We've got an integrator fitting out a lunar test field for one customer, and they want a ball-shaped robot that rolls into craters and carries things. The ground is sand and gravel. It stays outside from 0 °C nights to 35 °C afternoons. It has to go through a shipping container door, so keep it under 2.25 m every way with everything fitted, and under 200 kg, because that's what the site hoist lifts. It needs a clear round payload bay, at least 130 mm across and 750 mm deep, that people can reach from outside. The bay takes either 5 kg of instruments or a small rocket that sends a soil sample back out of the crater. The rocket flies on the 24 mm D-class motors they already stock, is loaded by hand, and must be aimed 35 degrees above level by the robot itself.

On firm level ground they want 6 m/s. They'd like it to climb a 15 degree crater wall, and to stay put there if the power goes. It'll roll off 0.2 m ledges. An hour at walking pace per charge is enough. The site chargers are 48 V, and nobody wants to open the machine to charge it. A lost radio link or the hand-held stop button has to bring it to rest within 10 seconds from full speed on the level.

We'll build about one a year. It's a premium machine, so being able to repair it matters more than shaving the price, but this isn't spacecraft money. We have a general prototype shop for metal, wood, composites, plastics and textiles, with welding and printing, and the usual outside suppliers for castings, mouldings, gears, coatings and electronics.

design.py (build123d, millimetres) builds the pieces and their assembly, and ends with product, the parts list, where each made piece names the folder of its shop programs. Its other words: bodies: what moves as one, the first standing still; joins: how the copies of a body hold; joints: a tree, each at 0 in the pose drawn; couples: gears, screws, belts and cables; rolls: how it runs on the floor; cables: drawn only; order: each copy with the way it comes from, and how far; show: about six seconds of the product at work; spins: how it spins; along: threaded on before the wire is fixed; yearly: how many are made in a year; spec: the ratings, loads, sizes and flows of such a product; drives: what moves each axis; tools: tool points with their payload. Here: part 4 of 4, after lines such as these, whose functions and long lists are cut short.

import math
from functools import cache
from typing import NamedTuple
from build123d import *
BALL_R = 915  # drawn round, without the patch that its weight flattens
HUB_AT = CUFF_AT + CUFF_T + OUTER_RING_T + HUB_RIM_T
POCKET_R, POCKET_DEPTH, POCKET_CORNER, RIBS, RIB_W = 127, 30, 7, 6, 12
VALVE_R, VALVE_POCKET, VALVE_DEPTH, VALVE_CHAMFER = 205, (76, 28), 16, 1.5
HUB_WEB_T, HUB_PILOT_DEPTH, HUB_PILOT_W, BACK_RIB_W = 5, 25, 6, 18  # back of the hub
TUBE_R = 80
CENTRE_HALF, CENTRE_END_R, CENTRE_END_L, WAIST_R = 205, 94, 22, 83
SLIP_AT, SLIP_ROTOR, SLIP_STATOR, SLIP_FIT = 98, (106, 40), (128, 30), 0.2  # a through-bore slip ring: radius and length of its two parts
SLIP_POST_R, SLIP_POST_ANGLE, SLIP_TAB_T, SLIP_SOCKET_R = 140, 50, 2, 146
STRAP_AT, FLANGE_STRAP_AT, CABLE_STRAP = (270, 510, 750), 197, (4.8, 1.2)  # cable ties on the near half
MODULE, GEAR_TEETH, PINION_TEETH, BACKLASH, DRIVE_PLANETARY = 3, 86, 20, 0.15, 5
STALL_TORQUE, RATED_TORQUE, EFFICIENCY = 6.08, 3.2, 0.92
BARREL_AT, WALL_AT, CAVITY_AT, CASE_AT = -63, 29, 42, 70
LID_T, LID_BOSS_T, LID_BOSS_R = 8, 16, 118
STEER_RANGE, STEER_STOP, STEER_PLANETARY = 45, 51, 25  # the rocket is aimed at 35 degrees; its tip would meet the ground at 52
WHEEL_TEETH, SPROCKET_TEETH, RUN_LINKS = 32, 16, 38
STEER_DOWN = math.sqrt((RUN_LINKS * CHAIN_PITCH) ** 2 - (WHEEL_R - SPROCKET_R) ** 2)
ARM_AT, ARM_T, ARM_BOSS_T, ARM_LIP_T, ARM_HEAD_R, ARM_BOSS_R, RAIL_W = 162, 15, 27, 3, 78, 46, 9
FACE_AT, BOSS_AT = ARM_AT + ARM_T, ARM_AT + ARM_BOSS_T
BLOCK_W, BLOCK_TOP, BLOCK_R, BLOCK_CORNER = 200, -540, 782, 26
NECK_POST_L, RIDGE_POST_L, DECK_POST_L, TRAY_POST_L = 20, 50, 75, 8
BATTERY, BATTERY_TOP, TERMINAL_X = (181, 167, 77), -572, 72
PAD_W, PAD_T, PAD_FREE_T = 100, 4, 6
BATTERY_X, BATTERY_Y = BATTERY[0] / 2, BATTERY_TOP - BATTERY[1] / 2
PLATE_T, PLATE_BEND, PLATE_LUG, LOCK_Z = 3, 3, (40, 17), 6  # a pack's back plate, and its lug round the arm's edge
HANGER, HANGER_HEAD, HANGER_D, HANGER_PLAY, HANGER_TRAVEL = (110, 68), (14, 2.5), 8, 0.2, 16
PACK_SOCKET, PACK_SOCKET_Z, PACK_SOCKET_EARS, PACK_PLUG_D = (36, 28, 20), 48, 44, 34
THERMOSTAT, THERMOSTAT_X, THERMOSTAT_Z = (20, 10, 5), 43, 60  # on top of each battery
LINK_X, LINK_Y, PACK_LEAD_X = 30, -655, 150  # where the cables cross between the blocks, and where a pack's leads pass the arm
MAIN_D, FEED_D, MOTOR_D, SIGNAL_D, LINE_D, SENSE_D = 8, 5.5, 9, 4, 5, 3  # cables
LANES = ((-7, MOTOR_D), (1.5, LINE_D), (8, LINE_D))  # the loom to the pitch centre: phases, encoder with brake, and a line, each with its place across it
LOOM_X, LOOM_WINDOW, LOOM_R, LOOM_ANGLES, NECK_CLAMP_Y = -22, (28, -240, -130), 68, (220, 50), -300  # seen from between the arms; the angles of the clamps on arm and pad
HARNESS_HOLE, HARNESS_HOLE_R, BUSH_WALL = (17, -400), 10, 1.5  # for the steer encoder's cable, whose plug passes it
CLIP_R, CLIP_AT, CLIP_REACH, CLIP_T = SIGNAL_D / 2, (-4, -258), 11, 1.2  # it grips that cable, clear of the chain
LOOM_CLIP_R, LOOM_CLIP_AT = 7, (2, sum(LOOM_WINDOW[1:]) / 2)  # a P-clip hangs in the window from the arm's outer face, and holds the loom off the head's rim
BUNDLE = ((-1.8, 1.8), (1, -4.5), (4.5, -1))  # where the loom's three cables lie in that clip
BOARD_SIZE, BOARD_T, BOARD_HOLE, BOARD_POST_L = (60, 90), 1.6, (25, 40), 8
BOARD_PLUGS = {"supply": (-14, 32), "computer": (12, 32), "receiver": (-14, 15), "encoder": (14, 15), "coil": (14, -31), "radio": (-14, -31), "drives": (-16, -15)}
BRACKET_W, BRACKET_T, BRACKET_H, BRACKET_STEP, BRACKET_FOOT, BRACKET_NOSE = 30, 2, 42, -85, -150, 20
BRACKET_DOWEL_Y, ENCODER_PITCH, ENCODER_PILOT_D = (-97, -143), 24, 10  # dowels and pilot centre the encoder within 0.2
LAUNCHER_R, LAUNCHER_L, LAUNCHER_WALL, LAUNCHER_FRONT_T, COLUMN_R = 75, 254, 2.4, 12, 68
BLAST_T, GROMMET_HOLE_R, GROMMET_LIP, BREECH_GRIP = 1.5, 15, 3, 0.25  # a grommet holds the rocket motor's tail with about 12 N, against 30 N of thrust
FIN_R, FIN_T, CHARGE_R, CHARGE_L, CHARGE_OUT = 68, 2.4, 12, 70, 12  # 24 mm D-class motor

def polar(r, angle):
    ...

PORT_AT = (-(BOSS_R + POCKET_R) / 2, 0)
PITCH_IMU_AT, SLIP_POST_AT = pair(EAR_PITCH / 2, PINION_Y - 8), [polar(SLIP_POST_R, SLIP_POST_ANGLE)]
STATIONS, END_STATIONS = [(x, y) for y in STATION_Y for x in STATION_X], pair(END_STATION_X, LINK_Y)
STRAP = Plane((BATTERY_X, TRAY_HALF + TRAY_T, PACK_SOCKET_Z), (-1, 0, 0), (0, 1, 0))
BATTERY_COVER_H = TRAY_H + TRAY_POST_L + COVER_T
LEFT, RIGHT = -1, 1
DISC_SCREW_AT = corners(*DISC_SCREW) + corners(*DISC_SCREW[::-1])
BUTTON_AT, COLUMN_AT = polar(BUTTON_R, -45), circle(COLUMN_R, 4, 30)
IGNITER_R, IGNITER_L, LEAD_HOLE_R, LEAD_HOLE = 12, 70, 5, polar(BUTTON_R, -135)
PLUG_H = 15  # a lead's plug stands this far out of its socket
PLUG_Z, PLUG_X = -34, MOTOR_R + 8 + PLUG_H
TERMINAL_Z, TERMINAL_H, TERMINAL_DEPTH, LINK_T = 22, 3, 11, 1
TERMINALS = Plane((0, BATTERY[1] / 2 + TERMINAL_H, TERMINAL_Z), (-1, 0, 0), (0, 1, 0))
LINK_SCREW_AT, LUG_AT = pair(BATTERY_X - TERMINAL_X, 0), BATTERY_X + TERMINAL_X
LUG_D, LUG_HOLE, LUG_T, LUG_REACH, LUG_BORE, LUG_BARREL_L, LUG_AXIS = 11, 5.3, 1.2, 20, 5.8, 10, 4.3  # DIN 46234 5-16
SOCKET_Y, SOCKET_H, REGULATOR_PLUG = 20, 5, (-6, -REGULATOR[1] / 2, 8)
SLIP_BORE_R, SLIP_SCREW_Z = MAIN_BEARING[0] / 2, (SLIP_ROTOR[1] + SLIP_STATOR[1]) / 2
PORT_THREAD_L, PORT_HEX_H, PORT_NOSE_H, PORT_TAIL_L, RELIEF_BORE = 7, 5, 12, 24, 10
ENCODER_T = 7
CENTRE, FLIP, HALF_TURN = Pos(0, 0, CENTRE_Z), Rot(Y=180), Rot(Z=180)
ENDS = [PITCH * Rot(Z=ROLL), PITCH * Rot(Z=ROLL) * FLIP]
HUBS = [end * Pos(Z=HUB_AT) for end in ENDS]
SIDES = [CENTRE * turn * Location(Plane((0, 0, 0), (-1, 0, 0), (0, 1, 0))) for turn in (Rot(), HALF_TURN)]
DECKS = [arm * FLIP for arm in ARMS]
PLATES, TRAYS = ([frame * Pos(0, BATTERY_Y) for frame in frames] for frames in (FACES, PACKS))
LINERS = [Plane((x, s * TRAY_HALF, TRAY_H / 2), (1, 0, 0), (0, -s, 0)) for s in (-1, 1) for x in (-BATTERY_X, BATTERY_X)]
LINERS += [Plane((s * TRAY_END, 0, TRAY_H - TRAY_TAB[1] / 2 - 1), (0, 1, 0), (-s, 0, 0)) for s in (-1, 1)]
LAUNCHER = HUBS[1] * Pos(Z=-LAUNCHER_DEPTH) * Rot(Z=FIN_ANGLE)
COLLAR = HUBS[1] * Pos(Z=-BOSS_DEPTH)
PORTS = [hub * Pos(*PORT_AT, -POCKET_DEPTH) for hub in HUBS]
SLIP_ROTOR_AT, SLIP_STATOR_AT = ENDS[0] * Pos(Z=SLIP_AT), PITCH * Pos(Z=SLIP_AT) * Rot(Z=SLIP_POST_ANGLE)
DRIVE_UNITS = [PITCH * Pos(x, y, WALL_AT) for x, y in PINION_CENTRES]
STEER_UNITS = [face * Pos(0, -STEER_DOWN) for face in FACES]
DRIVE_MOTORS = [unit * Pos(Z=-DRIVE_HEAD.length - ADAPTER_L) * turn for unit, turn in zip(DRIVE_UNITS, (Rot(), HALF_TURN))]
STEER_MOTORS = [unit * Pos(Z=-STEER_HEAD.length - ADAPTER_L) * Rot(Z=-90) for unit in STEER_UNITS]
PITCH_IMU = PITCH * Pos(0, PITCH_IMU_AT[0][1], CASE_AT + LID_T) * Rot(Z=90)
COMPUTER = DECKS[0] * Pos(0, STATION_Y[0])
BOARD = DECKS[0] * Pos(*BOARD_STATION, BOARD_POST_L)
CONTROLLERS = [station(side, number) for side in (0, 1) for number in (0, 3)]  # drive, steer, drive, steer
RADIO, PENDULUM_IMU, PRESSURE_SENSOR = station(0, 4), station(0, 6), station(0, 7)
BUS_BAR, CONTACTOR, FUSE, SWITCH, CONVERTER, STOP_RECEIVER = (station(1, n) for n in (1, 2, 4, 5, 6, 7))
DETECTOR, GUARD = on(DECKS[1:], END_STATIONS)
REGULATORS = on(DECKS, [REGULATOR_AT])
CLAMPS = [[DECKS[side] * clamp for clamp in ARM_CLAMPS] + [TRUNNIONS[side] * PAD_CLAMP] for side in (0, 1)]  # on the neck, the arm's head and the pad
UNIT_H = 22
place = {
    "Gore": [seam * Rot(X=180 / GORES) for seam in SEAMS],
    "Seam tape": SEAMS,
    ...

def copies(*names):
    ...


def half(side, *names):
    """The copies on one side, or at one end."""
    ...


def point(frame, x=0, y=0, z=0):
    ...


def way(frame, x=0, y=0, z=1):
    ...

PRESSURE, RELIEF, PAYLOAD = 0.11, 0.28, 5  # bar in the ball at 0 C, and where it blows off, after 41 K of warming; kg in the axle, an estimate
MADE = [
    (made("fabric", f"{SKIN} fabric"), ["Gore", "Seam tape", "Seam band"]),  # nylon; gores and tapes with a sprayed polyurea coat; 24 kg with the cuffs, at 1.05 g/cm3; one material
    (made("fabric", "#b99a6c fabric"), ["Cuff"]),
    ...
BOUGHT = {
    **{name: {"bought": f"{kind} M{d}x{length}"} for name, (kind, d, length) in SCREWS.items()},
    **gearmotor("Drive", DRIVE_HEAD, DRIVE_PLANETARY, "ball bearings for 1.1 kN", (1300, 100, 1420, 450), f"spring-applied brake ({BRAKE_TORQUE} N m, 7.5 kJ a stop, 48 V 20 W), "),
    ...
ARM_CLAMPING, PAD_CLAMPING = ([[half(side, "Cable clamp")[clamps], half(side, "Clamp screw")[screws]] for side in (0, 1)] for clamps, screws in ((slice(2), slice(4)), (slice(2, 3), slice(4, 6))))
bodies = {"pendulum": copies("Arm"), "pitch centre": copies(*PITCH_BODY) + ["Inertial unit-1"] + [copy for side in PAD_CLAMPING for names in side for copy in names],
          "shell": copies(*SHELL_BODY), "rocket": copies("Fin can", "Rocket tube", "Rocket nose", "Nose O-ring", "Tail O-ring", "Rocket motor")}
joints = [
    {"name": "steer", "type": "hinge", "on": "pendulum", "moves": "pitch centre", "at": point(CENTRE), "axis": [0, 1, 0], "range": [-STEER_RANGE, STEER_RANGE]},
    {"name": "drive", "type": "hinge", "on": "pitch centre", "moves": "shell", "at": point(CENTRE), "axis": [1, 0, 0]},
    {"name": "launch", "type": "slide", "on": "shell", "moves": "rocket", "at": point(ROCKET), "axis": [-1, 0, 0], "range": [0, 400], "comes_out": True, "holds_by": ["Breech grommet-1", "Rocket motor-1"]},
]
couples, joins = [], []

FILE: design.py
for side in (0, 1):
    n = side + 1
    for body, carrier, frame, names in ((f"pinion {n}", "pitch centre", DRIVE_UNITS[side], ("Drive shaft", "Pinion", "Pinion washer", "Pinion screw")), (f"drive rotor {n}", "pitch centre", DRIVE_UNITS[side], ("Drive rotor",)),
                                        (f"sprocket {n}", "pendulum", STEER_UNITS[side], ("Steer shaft", "Sprocket", "Sprocket set screw")), (f"steer rotor {n}", "pendulum", STEER_UNITS[side], ("Steer rotor",))):
        bodies[body] = half(side, *names)
        joints.append({"name": body, "type": "hinge", "on": carrier, "moves": body, "at": point(frame), "axis": way(frame)})
    couples += [
        {"follows": f"pinion {n}", "drive": "drive", "ratio": -GEAR_TEETH / PINION_TEETH, "between": [f"Pinion-{n}", "Ring gear-1"]},
        {"follows": f"drive rotor {n}", "drive": f"pinion {n}", "ratio": DRIVE_PLANETARY, "between": [f"Drive rotor-{n}", f"Drive shaft-{n}"], "unit": True},
        {"follows": f"sprocket {n}", "drive": "steer", "between": [f"Sprocket-{n}", f"Chain wheel-{n}"], "belt": f"Chain-{n}"},
        {"follows": f"steer rotor {n}", "drive": f"sprocket {n}", "ratio": STEER_PLANETARY, "between": [f"Steer rotor-{n}", f"Steer shaft-{n}"], "unit": True},
    ]
    joins += [[f"Axle tube-{n}", f"{flange} flange-{n}", "weld"] for flange in ("Inner", "Outer")]  # TIG fillets, airtight
    joins += [[f"{pin}-{n}", seat, "press"] for pin, seat in (("Hub dowel", f"Outer flange-{n}"), ("Axle dowel", "Axle centre-1"), ("Lid dowel", "Pitch housing-1"), ("Trunnion dowel", "Pitch housing-1"),
                                                             ("Stop peg", "Pitch housing-1"), ("Bumper", f"Stop peg-{n}"), ("Main bearing inner", "Axle centre-1"),
                                                             ("Bracket dowel", "Arm-1"))]
    joins += [[dowel, f"Inner ring-{n}", "press"] for dowel in half(side, "Ring dowel")]
    joins += [[f"Bladder O-ring-{n}", f"Inner ring-{n}", "glue"]]  # tacked in its groove, or it would drop out while the ring is worked in through the opening
    joins += [[f"Sprocket-{n}", f"Steer shaft-{n}", "glue"]]  # retaining compound takes the play out of the key
    joins += [[f"Pinion screw-{n}", f"Drive shaft-{n}", "glue"]]  # thread locker, as the screw turns both ways; the key carries the torque
    joins += [[standoff, f"Battery tray-{n}", "press"] for standoff in half(side, "Tray standoff", "Socket stud")] + [[stud, f"Battery plate-{n}", "press"] for stud in half(side, "Tray stud")]
    joins += [[liner, f"Battery tray-{n}", "glue"] for liner in half(side, "Tray liner")]
    joins += [[buffer, f"Arm-{n}", "glue"] for buffer in half(side, "Buffer")] + [[f"Battery pad-{n}", f"Battery plate-{n}", "glue"], [f"Payload collar-{n}", "Launcher body-1", "clamp"]]
    joins += [[cloth, f"Cuff-{n}", "sew"] for cloth in copies("Gore") + half(side, "Cuff cord")]
joins += [[strip, copies("Gore")[k - step], how] for name, how in (("Seam band", "sew"), ("Seam tape", "glue")) for k, strip in enumerate(copies(name)) for step in (0, 1)]
joins += [[thermostat, battery, "glue"] for thermostat, battery in zip(copies("Battery thermostat"), copies("Battery"))]
joins += [["Flange cable tie-1", "Axle centre-1", "tie"]] + [[strap, "Axle tube-1", "tie"] for strap in copies("Tube cable tie")]
joins += [[insert, "Launcher body-1", "press"] for insert in copies("Launcher insert")]  # melted in
joins += [["Main bearing outer-2", "Gear lid-1", "glue"]]  # a retaining compound that lets go under a puller
joins += [["Harness bush-1", "Arm-1", "press"], ["Encoder magnet-1", "End cap-1", "glue"], ["Fin can-1", "Rocket tube-1", "glue"]]
joins += [[f"{ring} O-ring-1", f"{gripped}-1", "press"] for ring, sides in (("Nose", ("Rocket nose", "Rocket tube")), ("Tail", ("Fin can", "Rocket motor"))) for gripped in sides]


def put(names, direction=(0, 0, 1), travel=60):
    return {"put": list(names), "from": list(direction), "travel": travel}


def each(side, direction, *names, travel=60):
    return [put(half(side, name), direction, travel) for name in names]


def group(name, steps):
    return {"group": name, "steps": steps}


PLUS_X, MINUS_X = (1, 0, 0), (-1, 0, 0)
OUT, IN = (PLUS_X, MINUS_X), (MINUS_X, PLUS_X)  # at the two ends of the axle
AWAY, TOWARD = ((0, 1, 0), (0, -1, 0)), ((0, -1, 0), (0, 1, 0))  # at the two arms
DECK_UNITS = (["Computer-1", "Radio-1", "Inertial unit-2", "Pressure sensor-1"], copies("Bus bar", "Contactor", "Main fuse", "Service switch", "Converter", "Stop receiver", "Battery guard", "Hydrogen detector"))
DECK_SCREWS = (copies("Deck screw")[:2 * len(STATIONS) - 2], copies("Deck screw")[2 * len(STATIONS) - 2:])


def arm_steps(side):
    n, away, toward = side + 1, AWAY[side], TOWARD[side]
    board = [put(copies(name), toward) for name in ("Board post", "Stop board", "Board screw", "Harness bush")] if side == 0 else []
    return [put([f"Arm-{n}"]), *[put([f"Arm bearing inner-{k}", f"Arm bearing outer-{k}"], away) for k in (2 * n - 1, 2 * n)],
            *each(side, away, "Arm retainer", "Arm retainer screw", "Buffer", "Hanger stud", "Gearhead slide", "Slide washer", "Slide screw", "Jack block", "Jack block screw"),
            *each(side, (0, 0, 1), "Jack screw", travel=30),
            put(half(side, "Steer gearhead", "Steer shaft", "Steer motor", "Steer rotor"), toward, 80), *each(side, away, "Steer gearhead screw", "Sprocket"),
            *each(side, way(SIDES[side], 1, 0, 0), "Sprocket set screw", travel=15),
            put(half(side, "Motor controller") + DECK_UNITS[side], toward), put(DECK_SCREWS[side], toward), *board,
            *each(side, toward, "Shunt regulator", "Regulator screw", "Deck post"), *[put(names, toward) for names in ARM_CLAMPING[side]],
            *each(side, away, "Loom clip", "Loom clip screw")]


def deck_cover_steps(side):
    """Each half is slid in from its end, over the switch, and lowered on its posts."""
    return [*[{"put": half(side, name), "path": [way(DECKS[side], z=15), way(DECKS[side], 230 * hand, 0, 0)]} for name, hand in (("Left deck cover", LEFT), ("Right deck cover", RIGHT))],
            *each(side, TOWARD[side], "Deck cover screw", travel=30)]


def pack_steps(side):
    """A battery pack is closed on the bench, comes in at the opening that its lug faces, and is hung on the arm's studs."""
    n, away, up, along = side + 1, AWAY[side], (0, 0, 1), way(SIDES[side], 1, 0, 0)
    tray = [*each(side, up, "Battery tray"), *each(side, TOWARD[side], "Tray standoff"), *each(side, (0, 0, -1), "Socket stud", travel=20),
            *[put([liner], way(TRAYS[side] * Location(at)), 20) for liner, at in zip(half(side, "Tray liner"), LINERS)]]
    pack = [*each(side, up, "Battery plate"), *each(side, TOWARD[side], "Tray stud"), *each(side, away, "Battery pad"), *[put([battery], away) for battery in half(side, "Battery")],
            *each(side, up, "Pack fuse", "Terminal screw", "Terminal lug", "Lug screw", "Battery thermostat"), group(f"tray {n}", tray), put([f"@tray {n}"], away, 100), *each(side, away, "Tray nut", travel=100),
            *each(side, up, "Battery socket", "Socket nut"), *each(side, away, "Battery cover", "Battery cover screw", travel=100)]
    lift, middle = RIDGE_POST_L + 10, (PLATE_T + BATTERY_COVER_H) / 2
    moves = [(HANGER_TRAVEL, 0, 0), (0, 0, lift), (420, 260, 0), (60, -BATTERY_Y - 260, -FACE_AT - middle - lift), (700, 0, 0)]
    return [group(f"battery pack {n}", pack), {"put": [f"@battery pack {n}"], "path": [way(SIDES[side], *move) for move in moves]}, *each(side, along, "Lock screw")]


mechanism = [
    put(["Pitch housing-1"]),
    *[put(half(side, "Drive gearhead", "Drive shaft", "Drive motor", "Drive rotor"), MINUS_X, 150) for side in (0, 1)],
    *[put(copies(name), PLUS_X) for name in ("Drive gearhead screw", "Pinion", "Pinion washer", "Pinion screw", "Lid dowel")],
    group("axle centre", [put(["Axle centre-1"]), put(["Ring gear-1"], MINUS_X, 280), put(copies("Gear screw"), PLUS_X),
                          *each(0, PLUS_X, "Axle dowel"), *each(1, MINUS_X, "Axle dowel")]),
    put(["@axle centre"], PLUS_X, 300), put(["Gear lid-1"], PLUS_X, 160), put(copies("Lid screw"), PLUS_X),
    put(["Main bearing inner-2", "Main bearing outer-2"], PLUS_X, 150), {"put": ["Retaining ring-2"], "in_place": "wound"},
    put(["Main bearing inner-1", "Main bearing outer-1"], MINUS_X, 180), {"put": ["Retaining ring-1"], "in_place": "wound"},
    put(["Main retainer-1"], MINUS_X, 160), put(copies("Main retainer screw"), MINUS_X), put(["Inertial unit-1"], PLUS_X), put(copies("Pitch IMU screw"), PLUS_X),
    put(["Slip ring post-1"], PLUS_X), put(copies("Slip ring rotor", "Slip ring stator"), PLUS_X, 130), put(["Slip ring screw-1"], PLUS_X),
    *[put([screw], way(at), 20) for screw, at in zip(copies("Slip ring set screw"), place["Slip ring set screw"])], {"put": ["Flange cable tie-1"], "in_place": "tied"},
    put(copies("Short pitch post"), PLUS_X), put(copies("Long pitch post"), MINUS_X),
    *[step for side in (0, 1) for step in each(side, AWAY[side], "Trunnion dowel", "Stop peg", "Bumper", "Trunnion", "Trunnion screw") + [put(names, AWAY[side]) for names in PAD_CLAMPING[side]]],
    *[step for end in (0, 1) for step in each(end, OUT[end], "Pitch cover", "Compression limiter", "Pitch cover screw", travel=230)],
    group("arm 1", arm_steps(0) + [put(copies("Tie"), TOWARD[0], 120), put(half(0, "Tie screw"), AWAY[0])]), put(["@arm 1"], AWAY[0], 80),
    group("arm 2", arm_steps(1)), put(["@arm 2"], AWAY[1], 100), put(half(1, "Tie screw"), AWAY[1]),
    *[step for side in (0, 1) for step in each(side, AWAY[side], "Chain wheel", "End cap", "End cap screw") + [{"put": half(side, "Chain"), "in_place": "wound"}]],
    put(["Encoder magnet-1"], AWAY[0]), put(copies("Bracket dowel"), AWAY[0]),
    group("encoder", [put(["Encoder bracket-1"]), put(["Steer encoder-1"], TOWARD[0], 30), put(copies("Encoder screw"), AWAY[0])]), put(["@encoder"], AWAY[0]), put(copies("Bracket screw"), AWAY[0]),
    put(["Sensor cable clip-1"], AWAY[0]), put(["Clip screw-1"], AWAY[0]),
    *deck_cover_steps(0), *deck_cover_steps(1),
    *[step for side in (0, 1) for step in each(side, AWAY[side], "Ridge post", "Neck post", "Arm cover", "Ridge screw", "Neck screw", travel=90)],
]
skin = [  # the skin is slack until the hubs are on, and each inner ring is buttoned through its opening edgewise
    *[put([cloth], way(at, z=out), 100) for name, out in (("Gore", 1), ("Seam band", -1), ("Seam tape", 1)) for cloth, at in zip(copies(name), place[name])],
    *each(0, OUT[0], "Cuff", "Cuff cord"), *each(1, OUT[1], "Cuff", "Cuff cord"), {"put": ["Bladder-1"], "in_place": "opened"},
    *[step for end in (0, 1) for step in [group(f"inner ring {end + 1}", each(end, OUT[end], "Inner ring", "Ring dowel", "Bladder O-ring")), put([f"@inner ring {end + 1}"], IN[end]),
                                          *each(end, OUT[end], "Outer ring", "Ring screw")]],
]
# The mechanism goes in lengthwise on a hoist's fork, which is bolted to the arms' feet. From then until both hubs are on, a bar through its hollow axle
# carries it on two trestles, with the half axles and hubs waiting on the bar. The slack skin's openings are drawn to wherever the work is.
order = [*skin, group("mechanism", mechanism), {"put": ["@mechanism"], "turn": {"at": point(CENTRE), "axis": [0, 1, 0], "angle": 90}, "from": PLUS_X, "travel": 1750}, *pack_steps(0), *pack_steps(1)]

for end in (0, 1):
    order += [group(f"half axle {end + 1}", [*each(end, OUT[end], "Inner flange", "Axle tube", "Outer flange", "Hub dowel"), *each(end, IN[end], "Pilot O-ring")]),
              put([f"@half axle {end + 1}"], OUT[end], 700), *each(end, OUT[end], "Axle screw", travel=700)]
order += [{"put": copies("Tube cable tie"), "in_place": "tied"}]
for end, fitting in enumerate(("Charging socket-1", "Relief valve-1")):
    order += [group(f"hub {end + 1}", [*each(end, OUT[end], "Hub", "Fill valve"), put([fitting], OUT[end]), *each(end, IN[end], "Hub O-ring", "Flange O-ring")]),
              put([f"@hub {end + 1}"], OUT[end], 80), *each(end, OUT[end], "Hub screw seal", "Hub screw", "Rim screw")]
order += [
    group("rocket", [put(["Fin can-1"]), put(["Tail O-ring-1"], PLUS_X, 20), put(["Rocket tube-1"], MINUS_X), group("nose", [put(["Rocket nose-1"]), put(["Nose O-ring-1"], PLUS_X, 20)]),
                     put(["@nose"], MINUS_X), put(["Rocket motor-1"], PLUS_X, 80)]),
    group("breech", [put(["Blast plate-1"]), put(copies("Breech grommet", "Lead grommet"), PLUS_X, 20)]),
    group("launcher", [put(["Launcher body-1"]), put(copies("Launcher insert")[:len(DISC_SCREW_AT)], MINUS_X), put(copies("Launcher insert")[len(DISC_SCREW_AT):], PLUS_X),
                       put(["Igniter-1"], MINUS_X, 80), put(["Payload collar-1"], way(COLLAR, 0, 1, 0)), put(["Payload collar-2"], way(COLLAR, 0, -1, 0)),
                       put(copies("Pinch screw"), way(COLLAR, 0, -1, 0), 40), put(copies("Pinch nut"), way(COLLAR, 0, 1, 0), 15), put(["Launcher disc-1"], MINUS_X),
                       put(copies("Disc screw"), MINUS_X), put(["@breech"], PLUS_X), put(copies("Blast plate screw"), PLUS_X)]),
    put(["@launcher"], MINUS_X, 300), put(copies("Collar screw"), MINUS_X), put(["@rocket"], MINUS_X, 300), put(["Run plug-1"], PLUS_X, 30),
]

# Rails
#   48 V, 80 A, 150 A for seconds: two packs in series, each with a 100 A fuse between its batteries > service switch > main fuse 80 A > contactor > bus bar; 16 mm2.
#     The return goes straight to the bus bar. The service switch is for work inside the ball.
#   48 V, 10 A: the main fuse's tap > battery guard > converter, and both return to the bus bar; 1.5 mm2. The guard is on while the run plug bridges two poles of the near hub's socket, and cuts off at 44 V.
#   Charging, 5 A: the socket's other two poles > line along the axle > slip ring > guard > tap. The charger's plug takes the run plug's place, so the ball is off while it charges.
#     The ball is never charged shut: the charger's hoses hold both fill valves open, and blow 0.3 m3/h of fresh air in at the near hub and out at the far one (EN 62485-2 asks
#     for 0.2). A flow switch in the outlet hose lets the charger run.
#   48 V, 0.1 A: guard > hydrogen detector, whenever the charger or the run plug is in; six cores, with the guard's two enable loops. From 1 % of hydrogen the guard neither charges
#     nor switches the ball on. The four battery thermostats lie in series in the second loop, and end the charge at 45 C. A lead that comes off acts as an open contact.
#   12 V, 5 A: converter > stop board > computer, radio, stop receiver, and the contactor's coil.
#   5 V, 0.1 A: the stop board's regulator, for the steer encoder. The inertial units and the pressure sensor live on the computer's USB.
# Motors: each of the four has its own controller (40 A, 80 A peak in the phases) on a 40 A fuse of the bus bar by a 6 mm2 pair, three 4 mm2 leads in one sleeve, and an encoder cable.
#   A ready-made loom on each arm's inner face carries a drive motor's two cables, and the line of the inertial unit or the slip ring. It is laid in with its plugs on, clamped on the
#   pitch housing and on the arm before that goes on its trunnion, and crosses the steer joint in a free loop over the trunnion. There are no fans.
# Brakes: each drive motor's spring brake (48 V, 0.4 A) is held off by its controller's brake output, through a 0.34 mm2 pair in the encoder cable. The steer motors have none.
# Braking: what the batteries don't take goes into two shunt regulators, 2.2 kW together, which hang on the steer controllers' supply by a 6 mm2 pair each, and heat the arms.
# Commands: radio > Ethernet > computer > stop board > one CAN line to the steer encoder and through the four controllers, which also report the bus voltage.
#   The line has 120 ohm at each end (ISO 11898-2): in the steer encoder, and in the last controller, the only one whose terminator is switched on.
# Stop: the hand-held button, or a lost link, opens the receiver's instant contact. The controllers brake to rest by themselves, in 7 s from full speed on the level, and let the spring
#   brakes close. After 8 s the second contact drops the contactor: the brakes close in any case, finish a stop downhill, and hold. They do the same when the 12 V fails or the run plug is out.
# Air: filled through either hub, and made up at each charge. The relief valve keeps it in until the air inside reaches 41 C, which the sun may bring about, and saves the skin from an air line;
#   the pressure sensor is read against the control station's barometer.
# Launcher: the igniter has its own cell and radio, and a pair of leads to the rocket motor's nozzle. The stop button, or a lost link, shorts them.
CABLE_BEND = 3.05  # radius, in diameters
SOCKET_TOP, DECK_GAP, LOOP_LEAD = UNIT_H + SOCKET_H + PLUG_H, 2 * ARM_AT, 45


def cable(d, colour, *runs):
    """A cable through the corners of its runs, each (body, frame, corners), bent round every corner."""
    spots = [(body, Vector(point(frame, *p))) for body, frame, points in runs for p in points]
    legs = [(b - a).normalized() for (_, a), (_, b) in zip(spots, spots[1:])]
    through = [(*spots[0], legs[0])]
    for (body, p), u, v in zip(spots[1:], legs, legs[1:]):
        back = CABLE_BEND * d * math.tan(math.radians(u.get_angle(v)) / 2)
        through += [(body, p - u * back, u), (body, p + v * back, v)]
    through.append((*spots[-1], legs[-1]))
    kept = [through[0]] + [a for before, a in zip(through, through[1:]) if (a[1] - before[1]).length > 2]
    return {"d": d, "finish": f"{colour} rubber", "through": [[body, [round(v, 2) for v in p], [round(v, 4) for v in u]] for body, p, u in kept]}


def deck(side, *points):
    return "pendulum", DECKS[side], points


def level(d):
    """How high over the deck a cable runs, once it has turned out of its plug."""
    return SOCKET_TOP + CABLE_BEND * d


def socket(unit, end, x, d):
    """Out of a unit's upper (1) or lower (-1) plug."""
    return "pendulum", unit, [(x, end * SOCKET_Y, z) for z in (SOCKET_TOP, level(d))]


def board_plug(name):
    return "pendulum", BOARD, [(*BOARD_PLUGS[name], z) for z in (BOARD_T, level(SIGNAL_D) - BOARD_POST_L)]


def into(run):
    return run[0], run[1], run[2][::-1]


def across(x, y, d):
    """From the second block to the first, through the notches in the deck covers."""
    return deck(1, (x, LINK_Y + y, level(d)), (x, LINK_Y + y, DECK_GAP - level(d)))


def in_pack(side, pole):
    """From the lug on a battery's outer terminal to the pack's socket; the far lead rises over the tray's other strap."""
    lug = [(pole * (LUG_AT - LUG_REACH - out), TERMINALS.origin.Y + LUG_AXIS, PAD_T + TERMINAL_Z) for out in (0, 10)]
    over_strap = [(-BATTERY_X - 20, STRAP.origin.Y + 12, PAD_T + TERMINAL_Z + 8)] * (pole < 0)
    return "pendulum", TRAYS[side], [*lug, *over_strap, (BATTERY_X + pole * PACK_SOCKET[0] / 2, STRAP.origin.Y + 10, PACK_SOCKET_Z)]


def pack_lead(side, pole):
    """Out of a pack's plug, over the arm's shoulder and in under the deck cover."""
    plug, over, y, z = -BATTERY_X - 6 * pole, -PACK_LEAD_X - 4.5 * pole, BLOCK_TOP + 45 - 5 * pole, -ARM_T - PLATE_T - PACK_SOCKET_Z
    return deck(side, (plug, BATTERY_Y + STRAP.origin.Y + PACK_SOCKET[2], z), (plug, y, z), (over, y, z), (over, y, 12), (over, BLOCK_TOP - 30, 12), (over, BLOCK_TOP - 30, level(MAIN_D)))


def thermostat_leads(side):
    """Two cores: through both thermostats of a pack to its socket, and from its plug, beside the main leads, in under the deck cover."""
    top, end, z = BATTERY[1] / 2 + THERMOSTAT[2] / 2, THERMOSTAT[0] / 2, PACK_SOCKET_Z + 9
    in_pack = [[(end - THERMOSTAT_X, top, THERMOSTAT_Z), (THERMOSTAT_X - end, top, THERMOSTAT_Z)],
               [(THERMOSTAT_X, top + THERMOSTAT[2] / 2, THERMOSTAT_Z), (THERMOSTAT_X, top + 16, z), (BATTERY_X - PACK_SOCKET[0] / 2, top + 16, z)]]
    y, z = BLOCK_TOP + 60, -ARM_T - PLATE_T - z
    onward = deck(side, (-BATTERY_X, BATTERY_Y + STRAP.origin.Y + PACK_SOCKET[2], z), (-BATTERY_X, y, z), (-PACK_LEAD_X, y, z), (-PACK_LEAD_X, y, 20),
                  (-PACK_LEAD_X, BLOCK_TOP - 20, 20), (-PACK_LEAD_X, BLOCK_TOP - 20, level(SENSE_D)))
    crossing = [into(across(LINK_X - 6, -10, SENSE_D))] * (side == 0)
    return [*[cable(SENSE_D, "white", ("pendulum", TRAYS[side], run)) for run in in_pack], cable(SENSE_D, "white", onward, *crossing, into(socket(DETECTOR, 1, 6 - 12 * side, SENSE_D)))]


def past_gearhead(x, z, d):
    return [(math.copysign(51, x), BLOCK_TOP - 30, level(d)), (x, -STEER_DOWN - 20, z), (x, -STEER_DOWN + 36, z)]


def loom(side, number, colour, start, beside, *onward):
    """One cable of a loom: past the steer gearhead, up the arm and through the clip under the head's rim to the second clamp; then a free loop to the clamp on the pad, and onward."""
    (lane, d), (_, low, high), (cos, sin) = LANES[number], LOOM_WINDOW, polar(1, LOOM_ANGLES[0])
    x, z = LOOM_X + lane, d / 2
    clip_x, clip_z = BUNDLE[number][0] - LOOM_CLIP_AT[0] - CLIP_REACH - LOOM_CLIP_R, BUNDLE[number][1] + LOOM_CLIP_R - CLIP_T - ARM_T
    dip = [(clip_x, y, clip_z) for y in (low + 38, high - 38)]
    up = deck(side, *past_gearhead(*beside, d), (x, -395, z), (x, low + 8, z), *dip, (x, high - 8, z), (x, (LOOM_R - lane - x * cos) / sin, z))
    on_arm = cable(d, colour, start, up, ("pendulum", CLAMPS[side][1], [(lane, LOOP_LEAD, z)]))
    on_pad = cable(d, colour, ("pitch centre", CLAMPS[side][2], [(lane, LOOP_LEAD, z), (lane, -70, z)]), *onward)
    return {**on_arm, "through": on_arm["through"] + on_pad["through"]}


def in_head(*points):
    return "pitch centre", CENTRE, points


def motor_plug(body, motor, y, d):
    return body, motor, [(x, y, PLUG_Z) for x in (PLUG_X + (CABLE_BEND + 0.3) * d, PLUG_X)]


def lead(d, colour, start, end, *between):
    return cable(d, colour, socket(*start, d), *between, into(socket(*end, d)))


SLIP_LINE_R, LINE_R, ENCODER_LINE_Z = (SLIP_BORE_R + SLIP_ROTOR[0]) / 2, LINE_D / 2, -ARM_T - BRACKET_H + BRACKET_T + ENCODER_T / 2
cables = [
    *[cable(MAIN_D, colour, in_pack(side, pole)) for side in (0, 1) for pole, colour in ((1, "red"), (-1, "black"))],
    cable(MAIN_D, "red", pack_lead(1, -1), across(-LINK_X - 7, -8, MAIN_D), into(pack_lead(0, 1))),
    cable(MAIN_D, "red", pack_lead(1, 1), deck(1, (-110, -660, level(MAIN_D))), into(socket(SWITCH, 1, -16, MAIN_D))),
    cable(MAIN_D, "black", socket(BUS_BAR, -1, -24, MAIN_D), across(LINK_X + 3, 6, MAIN_D), into(pack_lead(0, -1))),
    lead(MAIN_D, "red", (SWITCH, -1, -14), (FUSE, -1, 5)),
    lead(MAIN_D, "red", (FUSE, 1, 0), (CONTACTOR, -1, -13)),
    lead(MAIN_D, "red", (CONTACTOR, 1, -12), (BUS_BAR, 1, 4)),
    lead(SIGNAL_D, "red", (FUSE, -1, -9), (GUARD, -1, 6), deck(1, (-90, -742, level(SIGNAL_D)), (120, -742, level(SIGNAL_D)))),
    lead(SIGNAL_D, "black", (BUS_BAR, -1, 25), (GUARD, 1, -6)),
    lead(SIGNAL_D, "red", (GUARD, -1, -6), (CONVERTER, -1, 16)),
    lead(SIGNAL_D, "black", (BUS_BAR, -1, 11.5), (CONVERTER, -1, -16)),
    lead(SIGNAL_D, "white", (GUARD, 1, 0), (DETECTOR, -1, 0)),
    *thermostat_leads(0), *thermostat_leads(1),
    lead(FEED_D, "red", (BUS_BAR, 1, -22), (CONTROLLERS[2], -1, 10)),
    lead(FEED_D, "black", (BUS_BAR, -1, -14), (CONTROLLERS[2], -1, 20)),
    lead(FEED_D, "red", (BUS_BAR, 1, 24), (CONTROLLERS[3], -1, -12)),
    lead(FEED_D, "black", (BUS_BAR, -1, 17), (CONTROLLERS[3], -1, -20), deck(1, (40, -638, level(FEED_D)))),
    lead(FEED_D, "red", (BUS_BAR, 1, 15), (CONTROLLERS[0], -1, 10), across(LINK_X - 12, 4, FEED_D)),
    lead(FEED_D, "black", (BUS_BAR, -1, 6), (CONTROLLERS[0], -1, 20), across(LINK_X - 18, -8, FEED_D)),
    lead(FEED_D, "red", (BUS_BAR, 1, -9), (CONTROLLERS[1], -1, -12), across(-LINK_X + 4, 4, FEED_D)),
    lead(FEED_D, "black", (BUS_BAR, -1, -4), (CONTROLLERS[1], -1, -20), across(-LINK_X + 10, -8, FEED_D)),
    cable(SIGNAL_D, "yellow", socket(CONVERTER, 1, 16, SIGNAL_D), across(LINK_X - 3, -2, SIGNAL_D), into(board_plug("supply"))),
    cable(SIGNAL_D, "yellow", socket(STOP_RECEIVER, 1, 0, SIGNAL_D), across(LINK_X + 3, -10, SIGNAL_D), into(board_plug("receiver"))),
    cable(SIGNAL_D, "yellow", socket(CONTACTOR, -1, 16, SIGNAL_D), across(LINK_X + 10, -4, SIGNAL_D), into(board_plug("coil"))),
    cable(SIGNAL_D, "yellow", board_plug("computer"), into(socket(COMPUTER, -1, -20, SIGNAL_D))),
    cable(SIGNAL_D, "yellow", board_plug("radio"), into(socket(RADIO, -1, 0, SIGNAL_D))),
    lead(SIGNAL_D, "blue", (COMPUTER, -1, -54), (RADIO, 1, 0)),
    lead(SIGNAL_D, "grey", (COMPUTER, -1, 10), (PENDULUM_IMU, 1, 0)),
    lead(SIGNAL_D, "grey", (COMPUTER, -1, 54), (PRESSURE_SENSOR, 1, 0)),
    cable(SIGNAL_D, "green", board_plug("drives"), into(socket(CONTROLLERS[0], -1, -4, SIGNAL_D))),
    lead(SIGNAL_D, "green", (CONTROLLERS[0], -1, -16), (CONTROLLERS[1], -1, 16), deck(0, (0, -606, level(SIGNAL_D)))),
    lead(SIGNAL_D, "green", (CONTROLLERS[1], -1, 6), (CONTROLLERS[2], -1, -4), into(across(-LINK_X - 4, 10, SIGNAL_D))),
    lead(SIGNAL_D, "green", (CONTROLLERS[2], -1, -16), (CONTROLLERS[3], -1, 16), deck(1, (0, -606, level(SIGNAL_D)))),
    cable(SIGNAL_D, "grey", board_plug("encoder"), deck(0, *past_gearhead(51, 20, SIGNAL_D), (*HARNESS_HOLE, 20), (*HARNESS_HOLE, -32), (HARNESS_HOLE[0], CLIP_AT[1] - 50, -32),
                                                      *[(HARNESS_HOLE[0], CLIP_AT[1] + y, -ARM_T - CLIP_T - CLIP_R) for y in (-20, 20)],
                                                      (HARNESS_HOLE[0], -190, -40), (22, -140, ENCODER_LINE_Z), (22, -70, ENCODER_LINE_Z), (0, -35, ENCODER_LINE_Z), (0, -ENCODER_PITCH / 2 - 5, ENCODER_LINE_Z))),
    loom(0, 2, "grey", socket(COMPUTER, 1, 0, LINE_D), (-51, 11), in_head((120, 143, -90), (CASE_AT + LID_T + level(LINE_D), 70, PITCH_IMU_AT[0][1])),
         ("pitch centre", *into(socket(PITCH_IMU, -1, 0, LINE_D))[1:])),
    loom(1, 2, "blue", socket(GUARD, 1, 6, LINE_D), (-51, 11), in_head((-85, -146, -75), (-60, -125, -118)),
         ("pitch centre", SLIP_STATOR_AT, [(-r, 0, SLIP_STATOR[1] / 2) for r in (SLIP_SOCKET_R + 20, SLIP_SOCKET_R)])),
    cable(LINE_D, "blue", ("shell", ENDS[0], [(-r, 0, z) for r, z in (
        (SLIP_LINE_R, SLIP_AT + SLIP_ROTOR[1]), (SLIP_LINE_R, 155), (CENTRE_END_R + LINE_R, 180), (CENTRE_END_R + LINE_R, 225), (TUBE_R + LINE_R, STRAP_AT[0] - 10),
        (TUBE_R + LINE_R, STRAP_AT[-1] + 15), (-PORT_AT[0], 800), (-PORT_AT[0], HUB_AT - POCKET_DEPTH - PORT_TAIL_L))])),
    *[cable(1.5, colour, ("shell", LAUNCHER * Pos(shift, shift), [(*BUTTON_AT, -IGNITER_L), (*BUTTON_AT, -LAUNCHER_L - 28), (0, 0, -LAUNCHER_L - 28), (0, 0, GROMMET_LIP - LAUNCHER_L - CHARGE_OUT)]))
      for colour, shift in (("red", 0.6), ("black", -0.6))],
]
DOWN_THE_HEAD = (([(70, 141, -158)], [(88, 146, -75), (62, 126, -145)]), ([], [(-85, -146, -85)]))  # from each pad to its drive motor: power, encoder
for side, s in enumerate((1, -1)):
    (drive_by, steer_by), (power, signal) = CONTROLLERS[2 * side:2 * side + 2], DOWN_THE_HEAD[side]
    regulator = [(REGULATOR_PLUG[0], REGULATOR_PLUG[1] - out, REGULATOR_PLUG[2]) for out in (45, 0)]
    cables += [
        loom(side, 0, "orange", socket(drive_by, 1, -8, MOTOR_D), (-57.5, MOTOR_D / 2), in_head(*power), motor_plug("pitch centre", DRIVE_MOTORS[side], -s * 6, MOTOR_D)),
        loom(side, 1, "grey", socket(drive_by, 1, 14, LINE_D), (-50, LINE_D / 2), in_head(*signal), motor_plug("pitch centre", DRIVE_MOTORS[side], s * 7, LINE_D)),
        cable(MOTOR_D, "orange", socket(steer_by, 1, 14, MOTOR_D), deck(side, (17, -577, level(MOTOR_D))), motor_plug("pendulum", STEER_MOTORS[side], 6, MOTOR_D)),
        cable(SIGNAL_D, "grey", socket(steer_by, 1, -10, SIGNAL_D), deck(side, (25, -560, level(SIGNAL_D))), motor_plug("pendulum", STEER_MOTORS[side], -7, SIGNAL_D)),
        *[cable(FEED_D, colour, socket(steer_by, -1, shift - 2.5, FEED_D), ("pendulum", DECKS[side] * Pos(shift, 0), past_gearhead(56, REGULATOR_PLUG[2], FEED_D)),
                ("pendulum", REGULATORS[side] * Pos(shift, 0), regulator)) for colour, shift in (("red", -3), ("black", 3))],
    ]

DRIVE_RATIO, STEER_RATIO = DRIVE_PLANETARY * GEAR_TEETH / PINION_TEETH, STEER_PLANETARY * WHEEL_TEETH / SPROCKET_TEETH


def drive(joint, name, ratio, speed, brake):
    # Two like motors work on each axis: the first is named, and the torques are those of both
    return {"joint": joint, "by": [f"{name} motor-1", f"{name} rotor-1"], "rated": round(2 * RATED_TORQUE * ratio * EFFICIENCY), "peak": round(2 * STALL_TORQUE * ratio * EFFICIENCY), "speed": speed, "brake": brake}


drives = [drive("drive", "Drive", DRIVE_RATIO, 600, True), drive("steer", "Steer", STEER_RATIO, 180, False)]

product = {
    "name": "A pendulum-driven inflatable ball for exploring lunar craters",
    "yearly": 1,
    "pieces": {**{name: entry(name) for entry, names in MADE for name in names}, **BOUGHT},
    "bodies": bodies,
    "joins": joins,
    "joints": joints,
    "couples": couples,
    "drives": drives,
    "tools": [{"on": "Payload collar-1", "at": point(HUBS[1]), "payload_kg": PAYLOAD}],
    "rolls": {"along": [0, -1, 0], "wheels": [["drive", *copies("Seam tape", "Gore")]], "driven_by": "drive"},
    "spins": {"axis": [0, 0, 1], "at": point(CENTRE)},
    "cables": cables,
    "order": order,
    "show": [{"move": {"drive": 180}, "seconds": 2.5}, {"move": {"steer": -30}, "seconds": 0.8}, {"move": {"steer": 35}, "seconds": 1.4}, {"move": {"launch": 400}, "seconds": 0.8}],
    "spec": {"grams": 154000, "size": [None, 2 * BALL_R, 2 * BALL_R], "volts": 48,
             "flows": [{"of": "air", "bar": PRESSURE, "in": point(HUBS[0], VALVE_R, 0, 12 - VALVE_DEPTH), "out": point(HUBS[0], VALVE_R, 0, -HUB_PILOT_DEPTH - 5), "bore": 2.5},
                       {"of": "air", "bar": PRESSURE, "in": point(HUBS[1], VALVE_R, 0, -HUB_PILOT_DEPTH - 5), "out": point(HUBS[1], VALVE_R, 0, 12 - VALVE_DEPTH), "bore": 2.5},
                       {"of": "air", "bar": RELIEF, "in": point(PORTS[1], z=-PORT_THREAD_L - 3), "out": point(PORTS[1], z=PORT_NOSE_H - 1), "bore": RELIEF_BORE}]},
}
